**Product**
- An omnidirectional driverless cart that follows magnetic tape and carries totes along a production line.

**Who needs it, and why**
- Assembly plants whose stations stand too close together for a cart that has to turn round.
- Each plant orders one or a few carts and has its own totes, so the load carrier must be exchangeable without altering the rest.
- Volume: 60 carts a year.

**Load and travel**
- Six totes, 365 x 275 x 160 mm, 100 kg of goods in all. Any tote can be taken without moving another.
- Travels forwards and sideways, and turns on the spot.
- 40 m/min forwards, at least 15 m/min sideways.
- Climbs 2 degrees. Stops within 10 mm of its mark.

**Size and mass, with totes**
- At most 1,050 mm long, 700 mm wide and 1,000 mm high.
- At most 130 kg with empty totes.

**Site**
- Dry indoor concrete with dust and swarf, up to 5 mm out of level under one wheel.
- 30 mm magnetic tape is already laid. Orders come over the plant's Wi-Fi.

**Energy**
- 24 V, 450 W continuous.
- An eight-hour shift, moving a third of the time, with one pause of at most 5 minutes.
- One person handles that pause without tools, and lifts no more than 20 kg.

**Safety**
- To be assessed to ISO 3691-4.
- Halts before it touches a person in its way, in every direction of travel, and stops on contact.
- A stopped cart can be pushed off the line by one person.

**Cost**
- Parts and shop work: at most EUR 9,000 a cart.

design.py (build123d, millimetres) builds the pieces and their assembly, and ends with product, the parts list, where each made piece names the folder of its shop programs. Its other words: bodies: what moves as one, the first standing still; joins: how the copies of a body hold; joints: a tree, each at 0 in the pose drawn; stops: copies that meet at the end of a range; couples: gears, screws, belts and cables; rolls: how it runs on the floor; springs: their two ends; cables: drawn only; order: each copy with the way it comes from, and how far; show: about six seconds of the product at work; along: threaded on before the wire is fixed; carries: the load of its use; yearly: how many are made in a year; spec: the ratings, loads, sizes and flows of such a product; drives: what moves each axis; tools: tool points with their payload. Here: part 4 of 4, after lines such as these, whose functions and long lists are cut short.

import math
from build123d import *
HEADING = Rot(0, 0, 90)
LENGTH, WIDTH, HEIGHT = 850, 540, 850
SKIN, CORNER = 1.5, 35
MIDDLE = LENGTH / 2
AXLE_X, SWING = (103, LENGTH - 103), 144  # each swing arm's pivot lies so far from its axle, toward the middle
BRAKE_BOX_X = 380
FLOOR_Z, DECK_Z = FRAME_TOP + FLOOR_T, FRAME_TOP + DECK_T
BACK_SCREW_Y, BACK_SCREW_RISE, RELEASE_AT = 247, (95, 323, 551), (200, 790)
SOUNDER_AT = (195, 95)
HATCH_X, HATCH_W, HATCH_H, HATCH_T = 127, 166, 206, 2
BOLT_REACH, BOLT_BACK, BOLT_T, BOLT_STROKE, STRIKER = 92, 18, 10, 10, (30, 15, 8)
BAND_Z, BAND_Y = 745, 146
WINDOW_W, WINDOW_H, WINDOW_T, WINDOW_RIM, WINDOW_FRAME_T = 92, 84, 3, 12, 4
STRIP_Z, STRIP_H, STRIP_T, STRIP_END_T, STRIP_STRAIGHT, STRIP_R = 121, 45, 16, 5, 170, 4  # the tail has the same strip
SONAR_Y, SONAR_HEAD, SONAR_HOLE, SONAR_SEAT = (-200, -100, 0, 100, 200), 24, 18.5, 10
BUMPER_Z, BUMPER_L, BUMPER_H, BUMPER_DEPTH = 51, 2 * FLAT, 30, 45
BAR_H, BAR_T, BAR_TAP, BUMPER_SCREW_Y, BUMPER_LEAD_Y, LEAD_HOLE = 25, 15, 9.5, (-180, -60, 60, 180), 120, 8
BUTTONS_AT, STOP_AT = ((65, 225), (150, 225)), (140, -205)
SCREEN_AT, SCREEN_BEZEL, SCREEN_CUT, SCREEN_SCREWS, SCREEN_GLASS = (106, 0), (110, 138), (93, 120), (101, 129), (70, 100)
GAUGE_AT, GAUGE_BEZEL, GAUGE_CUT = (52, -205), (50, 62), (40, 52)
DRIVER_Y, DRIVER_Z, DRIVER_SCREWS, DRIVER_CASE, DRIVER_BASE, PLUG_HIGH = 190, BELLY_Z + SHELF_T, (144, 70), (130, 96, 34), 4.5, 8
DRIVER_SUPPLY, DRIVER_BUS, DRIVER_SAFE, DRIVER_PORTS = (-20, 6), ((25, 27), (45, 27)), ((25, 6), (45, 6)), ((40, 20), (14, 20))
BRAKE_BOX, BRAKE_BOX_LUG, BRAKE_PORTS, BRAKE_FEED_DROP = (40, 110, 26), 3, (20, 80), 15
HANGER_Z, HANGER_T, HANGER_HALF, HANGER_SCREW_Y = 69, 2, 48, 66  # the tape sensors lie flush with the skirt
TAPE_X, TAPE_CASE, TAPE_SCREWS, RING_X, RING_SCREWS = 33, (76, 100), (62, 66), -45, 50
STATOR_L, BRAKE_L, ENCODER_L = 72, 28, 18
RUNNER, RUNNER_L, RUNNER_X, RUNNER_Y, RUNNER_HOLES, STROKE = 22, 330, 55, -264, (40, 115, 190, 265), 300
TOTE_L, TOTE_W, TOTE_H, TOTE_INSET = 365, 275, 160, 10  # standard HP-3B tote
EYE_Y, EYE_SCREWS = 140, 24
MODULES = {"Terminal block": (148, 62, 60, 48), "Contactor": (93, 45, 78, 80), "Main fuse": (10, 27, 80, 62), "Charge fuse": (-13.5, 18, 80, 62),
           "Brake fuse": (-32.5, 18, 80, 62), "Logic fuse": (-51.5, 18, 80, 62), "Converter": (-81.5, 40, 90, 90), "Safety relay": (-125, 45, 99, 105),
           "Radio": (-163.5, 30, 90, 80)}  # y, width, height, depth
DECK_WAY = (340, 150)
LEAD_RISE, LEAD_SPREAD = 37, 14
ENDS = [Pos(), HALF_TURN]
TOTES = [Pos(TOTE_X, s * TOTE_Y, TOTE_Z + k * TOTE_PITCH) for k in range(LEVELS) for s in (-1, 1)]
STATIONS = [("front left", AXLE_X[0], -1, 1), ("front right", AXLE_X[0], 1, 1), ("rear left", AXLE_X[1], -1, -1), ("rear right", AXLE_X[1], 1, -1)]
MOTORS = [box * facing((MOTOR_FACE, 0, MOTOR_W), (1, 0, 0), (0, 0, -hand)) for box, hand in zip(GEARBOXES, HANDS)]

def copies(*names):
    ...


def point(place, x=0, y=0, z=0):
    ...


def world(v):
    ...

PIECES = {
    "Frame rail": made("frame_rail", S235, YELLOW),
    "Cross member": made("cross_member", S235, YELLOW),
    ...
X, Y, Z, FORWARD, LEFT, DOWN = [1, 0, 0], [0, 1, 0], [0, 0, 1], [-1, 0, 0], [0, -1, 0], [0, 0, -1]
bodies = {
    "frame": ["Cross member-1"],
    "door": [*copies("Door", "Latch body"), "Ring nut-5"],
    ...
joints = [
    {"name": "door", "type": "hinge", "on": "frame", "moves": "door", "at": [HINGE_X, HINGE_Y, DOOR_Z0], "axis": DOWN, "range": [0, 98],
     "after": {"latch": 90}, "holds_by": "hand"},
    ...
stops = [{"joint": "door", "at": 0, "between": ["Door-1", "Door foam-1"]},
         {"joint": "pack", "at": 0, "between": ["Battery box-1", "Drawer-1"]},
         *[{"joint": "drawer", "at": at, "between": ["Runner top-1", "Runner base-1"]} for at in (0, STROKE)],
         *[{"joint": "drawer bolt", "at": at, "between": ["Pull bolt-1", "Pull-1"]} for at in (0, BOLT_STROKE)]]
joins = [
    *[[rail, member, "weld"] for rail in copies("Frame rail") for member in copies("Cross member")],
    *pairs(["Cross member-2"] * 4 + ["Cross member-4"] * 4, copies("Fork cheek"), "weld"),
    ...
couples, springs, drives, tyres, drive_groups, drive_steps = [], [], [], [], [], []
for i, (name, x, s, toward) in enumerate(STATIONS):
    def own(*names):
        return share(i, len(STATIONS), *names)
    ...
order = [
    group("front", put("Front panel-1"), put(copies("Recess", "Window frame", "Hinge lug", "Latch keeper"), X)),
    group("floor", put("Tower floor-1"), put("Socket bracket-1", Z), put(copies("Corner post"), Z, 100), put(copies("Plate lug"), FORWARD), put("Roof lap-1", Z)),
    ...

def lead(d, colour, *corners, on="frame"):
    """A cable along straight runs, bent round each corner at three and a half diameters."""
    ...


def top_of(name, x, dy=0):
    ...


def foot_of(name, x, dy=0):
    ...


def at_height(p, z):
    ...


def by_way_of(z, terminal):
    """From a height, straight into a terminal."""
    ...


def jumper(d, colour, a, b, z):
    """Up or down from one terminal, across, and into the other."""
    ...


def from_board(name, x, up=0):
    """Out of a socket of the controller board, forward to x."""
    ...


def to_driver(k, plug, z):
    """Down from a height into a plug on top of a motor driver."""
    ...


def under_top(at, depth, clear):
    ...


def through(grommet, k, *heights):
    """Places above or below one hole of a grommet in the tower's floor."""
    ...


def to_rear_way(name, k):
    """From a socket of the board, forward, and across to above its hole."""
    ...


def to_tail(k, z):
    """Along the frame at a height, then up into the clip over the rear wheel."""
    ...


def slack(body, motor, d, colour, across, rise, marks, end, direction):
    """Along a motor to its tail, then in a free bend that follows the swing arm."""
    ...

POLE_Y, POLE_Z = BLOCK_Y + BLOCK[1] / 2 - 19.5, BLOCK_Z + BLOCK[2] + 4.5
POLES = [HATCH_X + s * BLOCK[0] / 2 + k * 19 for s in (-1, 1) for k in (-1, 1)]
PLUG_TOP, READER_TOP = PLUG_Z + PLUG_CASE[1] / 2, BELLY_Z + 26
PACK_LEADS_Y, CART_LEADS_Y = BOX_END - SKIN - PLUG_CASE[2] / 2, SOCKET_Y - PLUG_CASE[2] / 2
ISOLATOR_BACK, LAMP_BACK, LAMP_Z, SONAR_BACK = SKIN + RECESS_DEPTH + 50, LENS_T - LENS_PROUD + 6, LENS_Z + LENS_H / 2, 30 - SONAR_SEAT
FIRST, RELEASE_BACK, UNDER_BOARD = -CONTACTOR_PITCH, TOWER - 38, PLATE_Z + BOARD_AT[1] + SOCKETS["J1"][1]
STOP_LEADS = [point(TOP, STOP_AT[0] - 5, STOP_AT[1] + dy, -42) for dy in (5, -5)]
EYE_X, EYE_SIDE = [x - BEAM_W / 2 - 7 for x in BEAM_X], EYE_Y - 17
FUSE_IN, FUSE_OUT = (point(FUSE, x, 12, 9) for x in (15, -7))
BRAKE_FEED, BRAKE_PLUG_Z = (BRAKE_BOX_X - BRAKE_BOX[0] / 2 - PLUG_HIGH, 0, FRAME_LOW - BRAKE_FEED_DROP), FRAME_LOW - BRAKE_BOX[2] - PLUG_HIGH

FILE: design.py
# Supply rails
#   Battery 24 V, 30 A: two 12 V 22 Ah blocks in series > 40 A fuse in the pack > blind-mate connector > 30 A main fuse > isolator (6 mm2).
#     The cart takes about 115 W on the move and 35 W parked on its brakes, so a pack lasts 3 h of steady travel, or 7 h if it moves a sixth of the time.
#   The charging socket (12 A, charged at 6) joins behind the main fuse, through an 8 A fuse of its own. Neither pole is tied to the body.
#   Drive 24 V, 21 A rated, 60 A for a second: isolator > two contactors in series > distribution block > each twin driver (2 x 4 mm2).
#   Brakes 24 V, 1.2 A to open and 0.6 A to hold: isolator > 3 A fuse > the stop button's third contact > one of two paths > brake box > four coils.
#     To drive: the NO auxiliary contact of each contactor > the board's brake relay (J16), all in series.
#     To push: the NC auxiliary contact of each contactor > the brake release, all in series.
#     So the stop button and the isolator always close the brakes, and a coasting motor can't keep one open.
#   Logic 24 V, 2.5 A: isolator > 4 A fuse > converter > controller board and safety relay. The board makes 5 V and 3.3 V, and feeds the drivers'
#     logic by the CAN lead, so they are awake before the contactors close.
#     The gauge hangs on the converter's input, and so reads the battery; the converter cuts out at 21 V, which spares the cells.
# Each driver has the two wheels of its side: a motor lead (5 A, 15 A peak) and an encoder lead for each.
# The board opens the brakes only while both drivers report holding torque, and closes them at each halt and when a driver falls silent.
# The safety relay takes the drivers' torque off and drops both contactors, so that the motors lose power and the brakes close, on any of these:
#   the stop button; either safety edge; either driver's ready contact (a trip, a lost encoder or bus, a following error), by the blue link;
#   the board's watchdog contact (J2), 0.1 s after the processor stops; a plug in the charging socket, by its pilot poles; the brake release.
#   The rear green button resets it once the cause is gone; J2 tells the board of the stop and of the plug.
# The sonars report to the board, which halts the cart for anything within 600 mm ahead, and drives on when the way is clear.
#   Those of each end go to the relay too. As a back-up it then limits the drivers to 9 m/min, from which the cart stops in
#   14 mm (60 ms and 2.3 m/s2), inside the edge's 18 mm hollow. Side travel is limited to 18 m/min, from which a stop lifts no wheel.
# The brake release is a key that springs back: it opens the brakes only while it is held and the drives are off, so that the cart can be pushed
#   (70 N) off a pressed edge. With a flat battery it draws on a supply at the charging socket.
# Board: J1 supply, J3 radio, J4 sounder, J5 and J11 lamps, J6 front sonars, J7 screen, J8 gauge's report, J9 start button, J10 front tape
#   sensor and floor camera, J12 CAN and logic supply to both drivers, J13 tag reader, rear tape sensor and rear sonars, J14 tote sensors.
cables = [
    # Battery and drive power
    lead(5, "black", (POLES[1], POLE_Y, POLE_Z), (POLES[1], POLE_Y + 35, POLE_Z), (POLES[2], POLE_Y + 35, POLE_Z), (POLES[2], POLE_Y, POLE_Z), on="pack"),
    lead(5, "black", (POLES[0], POLE_Y, POLE_Z), (POLES[0], PACK_LEADS_Y, POLE_Z), *by_way_of(POLE_Z, (HATCH_X - 8, PACK_LEADS_Y, PLUG_TOP)), on="pack"),
    lead(5, "red", (POLES[3], POLE_Y, POLE_Z), at_height(FUSE_IN, POLE_Z), FUSE_IN, on="pack"),
    lead(5, "red", FUSE_OUT, at_height(FUSE_OUT, 330), *by_way_of(330, (HATCH_X + 8, PACK_LEADS_Y, PLUG_TOP)), on="pack"),
    jumper(5, "red", (HATCH_X + 8, CART_LEADS_Y, PLUG_TOP), foot_of("Main fuse", 205), 403),
    jumper(5, "black", (HATCH_X - 8, CART_LEADS_Y, PLUG_TOP), foot_of("Terminal block", 208, -26), 385),
    lead(5, "red", *by_way_of(552, top_of("Main fuse", 205))[::-1], (140, 10, 552), (140, -136, 552), (140, -136, BAND_Z), (ISOLATOR_BACK, -136, BAND_Z)),
    lead(5, "red", (ISOLATOR_BACK, -156, BAND_Z), (128, -156, BAND_Z), (128, -156, 560), (128, 47, 560), *by_way_of(560, top_of("Contactor", 180, FIRST))),
    jumper(5, "red", foot_of("Contactor", 205, FIRST), foot_of("Contactor", 205), 427),
    jumper(5, "red", top_of("Contactor", 205, 8), top_of("Terminal block", 205, -10), 545),
    lead(9, "black", *through("Power", 1, foot_of("Terminal block", 0)[2], 148), (330, 159, 148), *to_driver(0, DRIVER_SUPPLY, 148)),
    lead(9, "black", *through("Power", 0, foot_of("Terminal block", 0)[2], 148), (MIDDLE, 141, 148), (MIDDLE, -130, 148), *to_driver(1, DRIVER_SUPPLY, 148)),
    lead(3, "red", (24, 3, BAND_Z), (110, 3, BAND_Z), (110, 3, 432), *by_way_of(432, foot_of("Charge fuse", 190))),
    jumper(3, "red", top_of("Charge fuse", 188), top_of("Main fuse", 188, 3), 540),
    lead(3, "black", (24, -3, BAND_Z), (98, -3, BAND_Z), (98, -3, 705), (168, 160, 705), (168, 160, 548), *by_way_of(548, top_of("Terminal block", 200, 12))),
    # Brakes
    jumper(3, "red", top_of("Contactor", 214, FIRST - 14), top_of("Brake fuse", 214), 545),
    lead(3, "red", *by_way_of(432, foot_of("Brake fuse", 196))[::-1], (110, -110, 432), (110, -110, 520), *by_way_of(520, STOP_LEADS[0])),
    lead(3, "red", *by_way_of(424, STOP_LEADS[1])[::-1], (100, -120, 424), (140, 35, 424), *by_way_of(424, foot_of("Contactor", 193, FIRST - 12))),
    jumper(3, "red", top_of("Contactor", 216, FIRST + 10), top_of("Contactor", 216, -10), 540),
    lead(3, "red", *from_board("J16", 145, 1.5), (145, 105, 432), *by_way_of(432, foot_of("Contactor", 195, 12))),
    lead(3, "red", *from_board("J16", 200, -1.5), *by_way_of(585, top_of("Terminal block", 200, 2))[1:]),
    jumper(3, "red", top_of("Contactor", 192, FIRST + 10), top_of("Contactor", 192, -10), 540),
    lead(3, "red", (RELEASE_BACK, 200, RELEASE_AT[1]), (150, 200, RELEASE_AT[1]), (150, 200, 432), (150, 130, 432), *by_way_of(432, foot_of("Contactor", 186, 18))),
    lead(3, "red", (RELEASE_BACK, 206, RELEASE_AT[1]), (171, 206, RELEASE_AT[1]), (171, 206, 548), *by_way_of(548, top_of("Terminal block", 200, 24))),
    lead(4, "black", *through("Power", 2, foot_of("Terminal block", 0)[2], 178), (195, 0, 178), (195, 0, BRAKE_FEED[2]), BRAKE_FEED),
    # Logic supply
    jumper(3, "red", top_of("Contactor", 222, FIRST - 14), top_of("Logic fuse", 222), 540),
    jumper(3, "red", foot_of("Logic fuse", 205), foot_of("Converter", 205, 6), 427),
    jumper(3, "black", foot_of("Terminal block", 224, -15), foot_of("Converter", 224, -10), 424),
    lead(3, "grey", *by_way_of(427, foot_of("Converter", 165))[::-1], (120, MODULES["Converter"][0], 427), (70, -205, 427), (70, -205, 720), *under_top((GAUGE_AT[0] - 8, GAUGE_AT[1]), 18, 25)[::-1]),
    lead(4, "grey", *from_board("J1", 208), *by_way_of(UNDER_BOARD, top_of("Converter", 208, 10))),
    jumper(4, "grey", top_of("Converter", 216, -10), top_of("Safety relay", 216), 552),
    # Stop circuit
    lead(5, "yellow", *under_top(STOP_AT, 42, 50), *by_way_of(660, top_of("Safety relay", 158, -15))),
    lead(4, "grey", *under_top(BUTTONS_AT[1], 38, 35), *by_way_of(765, top_of("Safety relay", 165, 13))),
    lead(4, "yellow", (RELEASE_BACK, 194, RELEASE_AT[1]), (189, 194, RELEASE_AT[1]), (189, 194, 735), *by_way_of(735, top_of("Safety relay", 182, -10))),
    lead(3, "yellow", (24, 0, BAND_Z - 4), (86, 0, BAND_Z - 4), (86, 0, 640), *by_way_of(640, top_of("Safety relay", 158, 2))),
    lead(4, "grey", *from_board("J2", 200), *by_way_of(UNDER_BOARD, top_of("Safety relay", 200, 13))),
    jumper(4, "blue", foot_of("Safety relay", 179), foot_of("Contactor", 179, FIRST), 420),
    jumper(4, "blue", foot_of("Safety relay", 172), foot_of("Contactor", 172), 420),
    lead(4, "blue", *by_way_of(420, foot_of("Safety relay", 188))[::-1], *through("Power", 3, 420, 134), (300, 178, 134), (380, 178, 134), *to_driver(0, DRIVER_SAFE[0], 120)),
    lead(4, "blue", *to_driver(0, DRIVER_SAFE[1], 132)[::-1], (MIDDLE, 130, 132), (MIDDLE, -130, 132), *to_driver(1, DRIVER_SAFE[0], 132)),
    lead(4, "yellow", *by_way_of(420, foot_of("Safety relay", 155, 15))[::-1], (96, 109, 420), (96, 109, 225), *through("Front", 0, 225, 150), (29, 120, 135),
         (29, BUMPER_LEAD_Y, BUMPER_Z), (-BAR_T, BUMPER_LEAD_Y, BUMPER_Z)),
    lead(4, "yellow", *by_way_of(413, foot_of("Safety relay", 155, -5))[::-1], (88, 95, 413), (88, 95, 232), *through("Front", 1, 232, STRIP_Z + 5), (SONAR_BACK, 96, STRIP_Z + 5)),
    lead(4, "yellow", *by_way_of(411, foot_of("Safety relay", 181, -12))[::-1], *through("Rear", 1, 411, 141), (215, 213, 141), *to_tail(0, 141)[:1], *to_tail(-1, 141)[1:],
         (828, 203, 160), (828, BUMPER_LEAD_Y, 160), (828, BUMPER_LEAD_Y, BUMPER_Z), (LENGTH + BAR_T, BUMPER_LEAD_Y, BUMPER_Z)),
    lead(4, "yellow", *by_way_of(411, foot_of("Safety relay", 175, -18))[::-1], *through("Rear", 0, 411, 148), *to_tail(0, 148),
         (810, 215, 160), (810, 204, STRIP_Z + 5), (LENGTH - SONAR_BACK, 204, STRIP_Z + 5)),
    # Tower
    lead(4, "grey", *from_board("J3", 192), *by_way_of(UNDER_BOARD, top_of("Radio", 192))),
    lead(3, "black", *by_way_of(690, top_of("Radio", 176))[::-1], (75, -110, 690), (75, BAND_Y, 690), (75, BAND_Y, BAND_Z), (SKIN + WINDOW_FRAME_T + 9, BAND_Y, BAND_Z)),
    lead(4, "grey", *from_board("J4", 121), (121, 72, 290), (*SOUNDER_AT, 290), (*SOUNDER_AT, FLOOR_Z + 24)),
    lead(5, "grey", *from_board("J7", 150), *under_top((SCREEN_AT[0], 22), 28, 45)[::-1]),
    lead(4, "grey", *from_board("J8", 158), (158, 28, 680), (110, -80, 778), (98, -205, 778), *under_top((GAUGE_AT[0] + 8, GAUGE_AT[1]), 18, 25)[::-1]),
    lead(4, "grey", *from_board("J9", 150), *under_top(BUTTONS_AT[0], 38, 50)[::-1]),
    # Front end
    lead(4, "grey", *from_board("J5", 135), (135, 92, 215), *through("Front", 3, 215, 178), (78, 125, 178), (78, 185, 180), (45, 227, LAMP_Z), (LAMP_BACK, 227, LAMP_Z)),
    lead(4, "grey", *from_board("J6", 128), (128, 113, 240), (90, 81, 240), *through("Front", 2, 240, 160), (45, 4, 160), (45, 4, STRIP_Z + 5), (SONAR_BACK, 4, STRIP_Z + 5)),
    *[lead(4, "grey", *[point(end, x, y, STRIP_Z - 2) for x, y in ((SONAR_BACK, a + 4), (35, a + 4), (35, b - 4), (SONAR_BACK, b - 4))]) for end in ENDS for a, b in zip(SONAR_Y, SONAR_Y[1:])],
    lead(4, "grey", *from_board("J10", 112), (112, 68, 222), *through("Front", 4, 222, 150), (60, 10, 150), (AXLE_X[0] + TAPE_X, 10, 150), (AXLE_X[0] + TAPE_X, 10, HANGER_Z)),
    jumper(4, "grey", (AXLE_X[0] + TAPE_X, -10, HANGER_Z), (AXLE_X[0] + RING_X - 20, 0, HANGER_Z), 105),
    # Belly, deck and tail; the tag reader's two leads are long enough to lay the belly plate on the floor
    lead(4, "grey", *to_rear_way("J11", 2), *through("Rear", 2, 155), (230, 227, 155), *to_tail(1, 155), (815, 227, LAMP_Z), (LENGTH - LAMP_BACK, 227, LAMP_Z)),
    *[lead(4, "grey", (x, 217, LAMP_Z), (x + 18 * s, 217, LAMP_Z), (x + 18 * s, -222, LAMP_Z), (x, -222, LAMP_Z)) for x, s in ((LAMP_BACK, 1), (LENGTH - LAMP_BACK, -1))],
    lead(5, "purple", *to_rear_way("J12", 3), *through("Rear", 3, 128), (230, 190, 128), (310, 190, 128), (350, 217, 128), *to_driver(0, DRIVER_BUS[0], 128)),
    lead(5, "purple", *to_driver(0, DRIVER_BUS[1], 120)[::-1], (440, 170, 120), (440, -170, 120), *to_driver(1, DRIVER_BUS[0], 120)),
    lead(4, "grey", *to_rear_way("J13", 4), *through("Rear", 4, 162), (412, 219, 162), (412, 10, 162), (412, 10, READER_TOP)),
    jumper(4, "grey", (452, -10, READER_TOP), (AXLE_X[1] + TAPE_X, -10, HANGER_Z), 112),
    lead(4, "grey", (AXLE_X[1] + TAPE_X, 10, HANGER_Z), (AXLE_X[1] + TAPE_X, 4, STRIP_Z + 5), (LENGTH - SONAR_BACK, 4, STRIP_Z + 5)),
    lead(5, "grey", *to_rear_way("J14", 5), *through("Rear", 5, 158), (DECK_WAY[0], 192, 158), (*DECK_WAY, 158), (*DECK_WAY, 228),
         (DECK_WAY[0], 80, 228), (EYE_X[0], 80, 228), (EYE_X[0], EYE_SIDE, 228)),
    lead(4, "grey", (EYE_X[0], EYE_Y + 17, 228), (EYE_X[0], EYE_Y + 40, 228), (EYE_X[0], EYE_Y + 40, 258),
         (EYE_X[1], EYE_Y + 40, 258), (EYE_X[1], EYE_Y + 40, 228), (EYE_X[1], EYE_Y + 17, 228)),
    *[lead(4, "grey", (x, EYE_SIDE, 242), (x, 90, 242), (x, 50, 254), (x, -50, 254), (x, -90, 242), (x, -EYE_SIDE, 242)) for x in EYE_X],
]
for (name, _, s, toward), motor in zip(STATIONS, MOTORS):
    power, encoder = ((MIDDLE - toward * x, s * (DRIVER_Y - DRIVER_CASE[1] / 2 - PLUG_HIGH), DRIVER_Z + z) for x, z in DRIVER_PORTS)
    brake, tail = (BRAKE_BOX_X - toward * BRAKE_PORTS[0] / 2, s * BRAKE_PORTS[1] / 2, BRAKE_PLUG_Z), STATOR_L + BRAKE_L
    cables += [slack(f"{name} carrier", motor, *run) for run in (
        (6, "orange", LEAD_SPREAD, LEAD_RISE, (64, tail), power, (0, s, 0)), (5, "green", 0, 0, (tail + ENCODER_L, tail + ENCODER_L + 2), encoder, (0, s, 0)),
        (4, "black", -LEAD_SPREAD, LEAD_RISE, (STATOR_L + 24, tail + 8), brake, Z))]

WHEELS = [f"{name} wheel" for name, *_ in STATIONS]
PAYLOAD = 100

product = {
    "name": "Omnidirectional bin-carrying AGV",
    "yearly": 60,
    "pieces": PIECES,
    "bodies": bodies,
    "joins": joins,
    "joints": [{**joint, "at": world(joint["at"]), "axis": world(joint["axis"])} for joint in joints],
    "stops": stops,
    "couples": couples,
    "springs": springs,
    "drives": drives,
    "rolls": {"along": world(FORWARD), "wheels": tyres},
    "tools": [{"on": tray, "at": point(HEADING * at, z=TOTE_H / 2), "payload_kg": round(PAYLOAD / len(TOTES), 1)} for tray, at in zip(copies("Tote tray"), TOTES)],
    "carries": [{"on": copies("Tote tray"), "newtons": PAYLOAD * 9.81}],
    "cables": cables,
    "order": order,
    "show": [
        {"light": True, "seconds": 0.3},
        {"move": {"roll": 700}, "seconds": 1.6},
        {"move": {**dict(zip(WHEELS, (360, -360, -360, 360))), **{j["name"]: 720 for j in joints if "roller" in j["name"]}}, "seconds": 1.2},
        {"move": {"roll": 0, **dict.fromkeys(WHEELS, 0)}, "seconds": 1.4},
        {"move": {"isolator": 90, "latch": 90, "drawer bolt": BOLT_STROKE}, "seconds": 0.4},
        {"move": {"door": 90, "drawer": STROKE}, "seconds": 0.9},
        {"move": {"pack": HATCH_H / 2}, "seconds": 0.4},
        {"move": {"pack": 0}, "seconds": 0.4},
        {"move": {"door": 0, "drawer": 0}, "seconds": 0.7},
        {"move": {"isolator": 0, "latch": 0, "drawer bolt": 0}, "seconds": 0.3},
    ],
    "spec": {"size": [WIDTH + 2 * BUMPER_DEPTH, LENGTH + 2 * BUMPER_DEPTH, None], "grams": 108000, "volts": 24, "watts": 450},
}
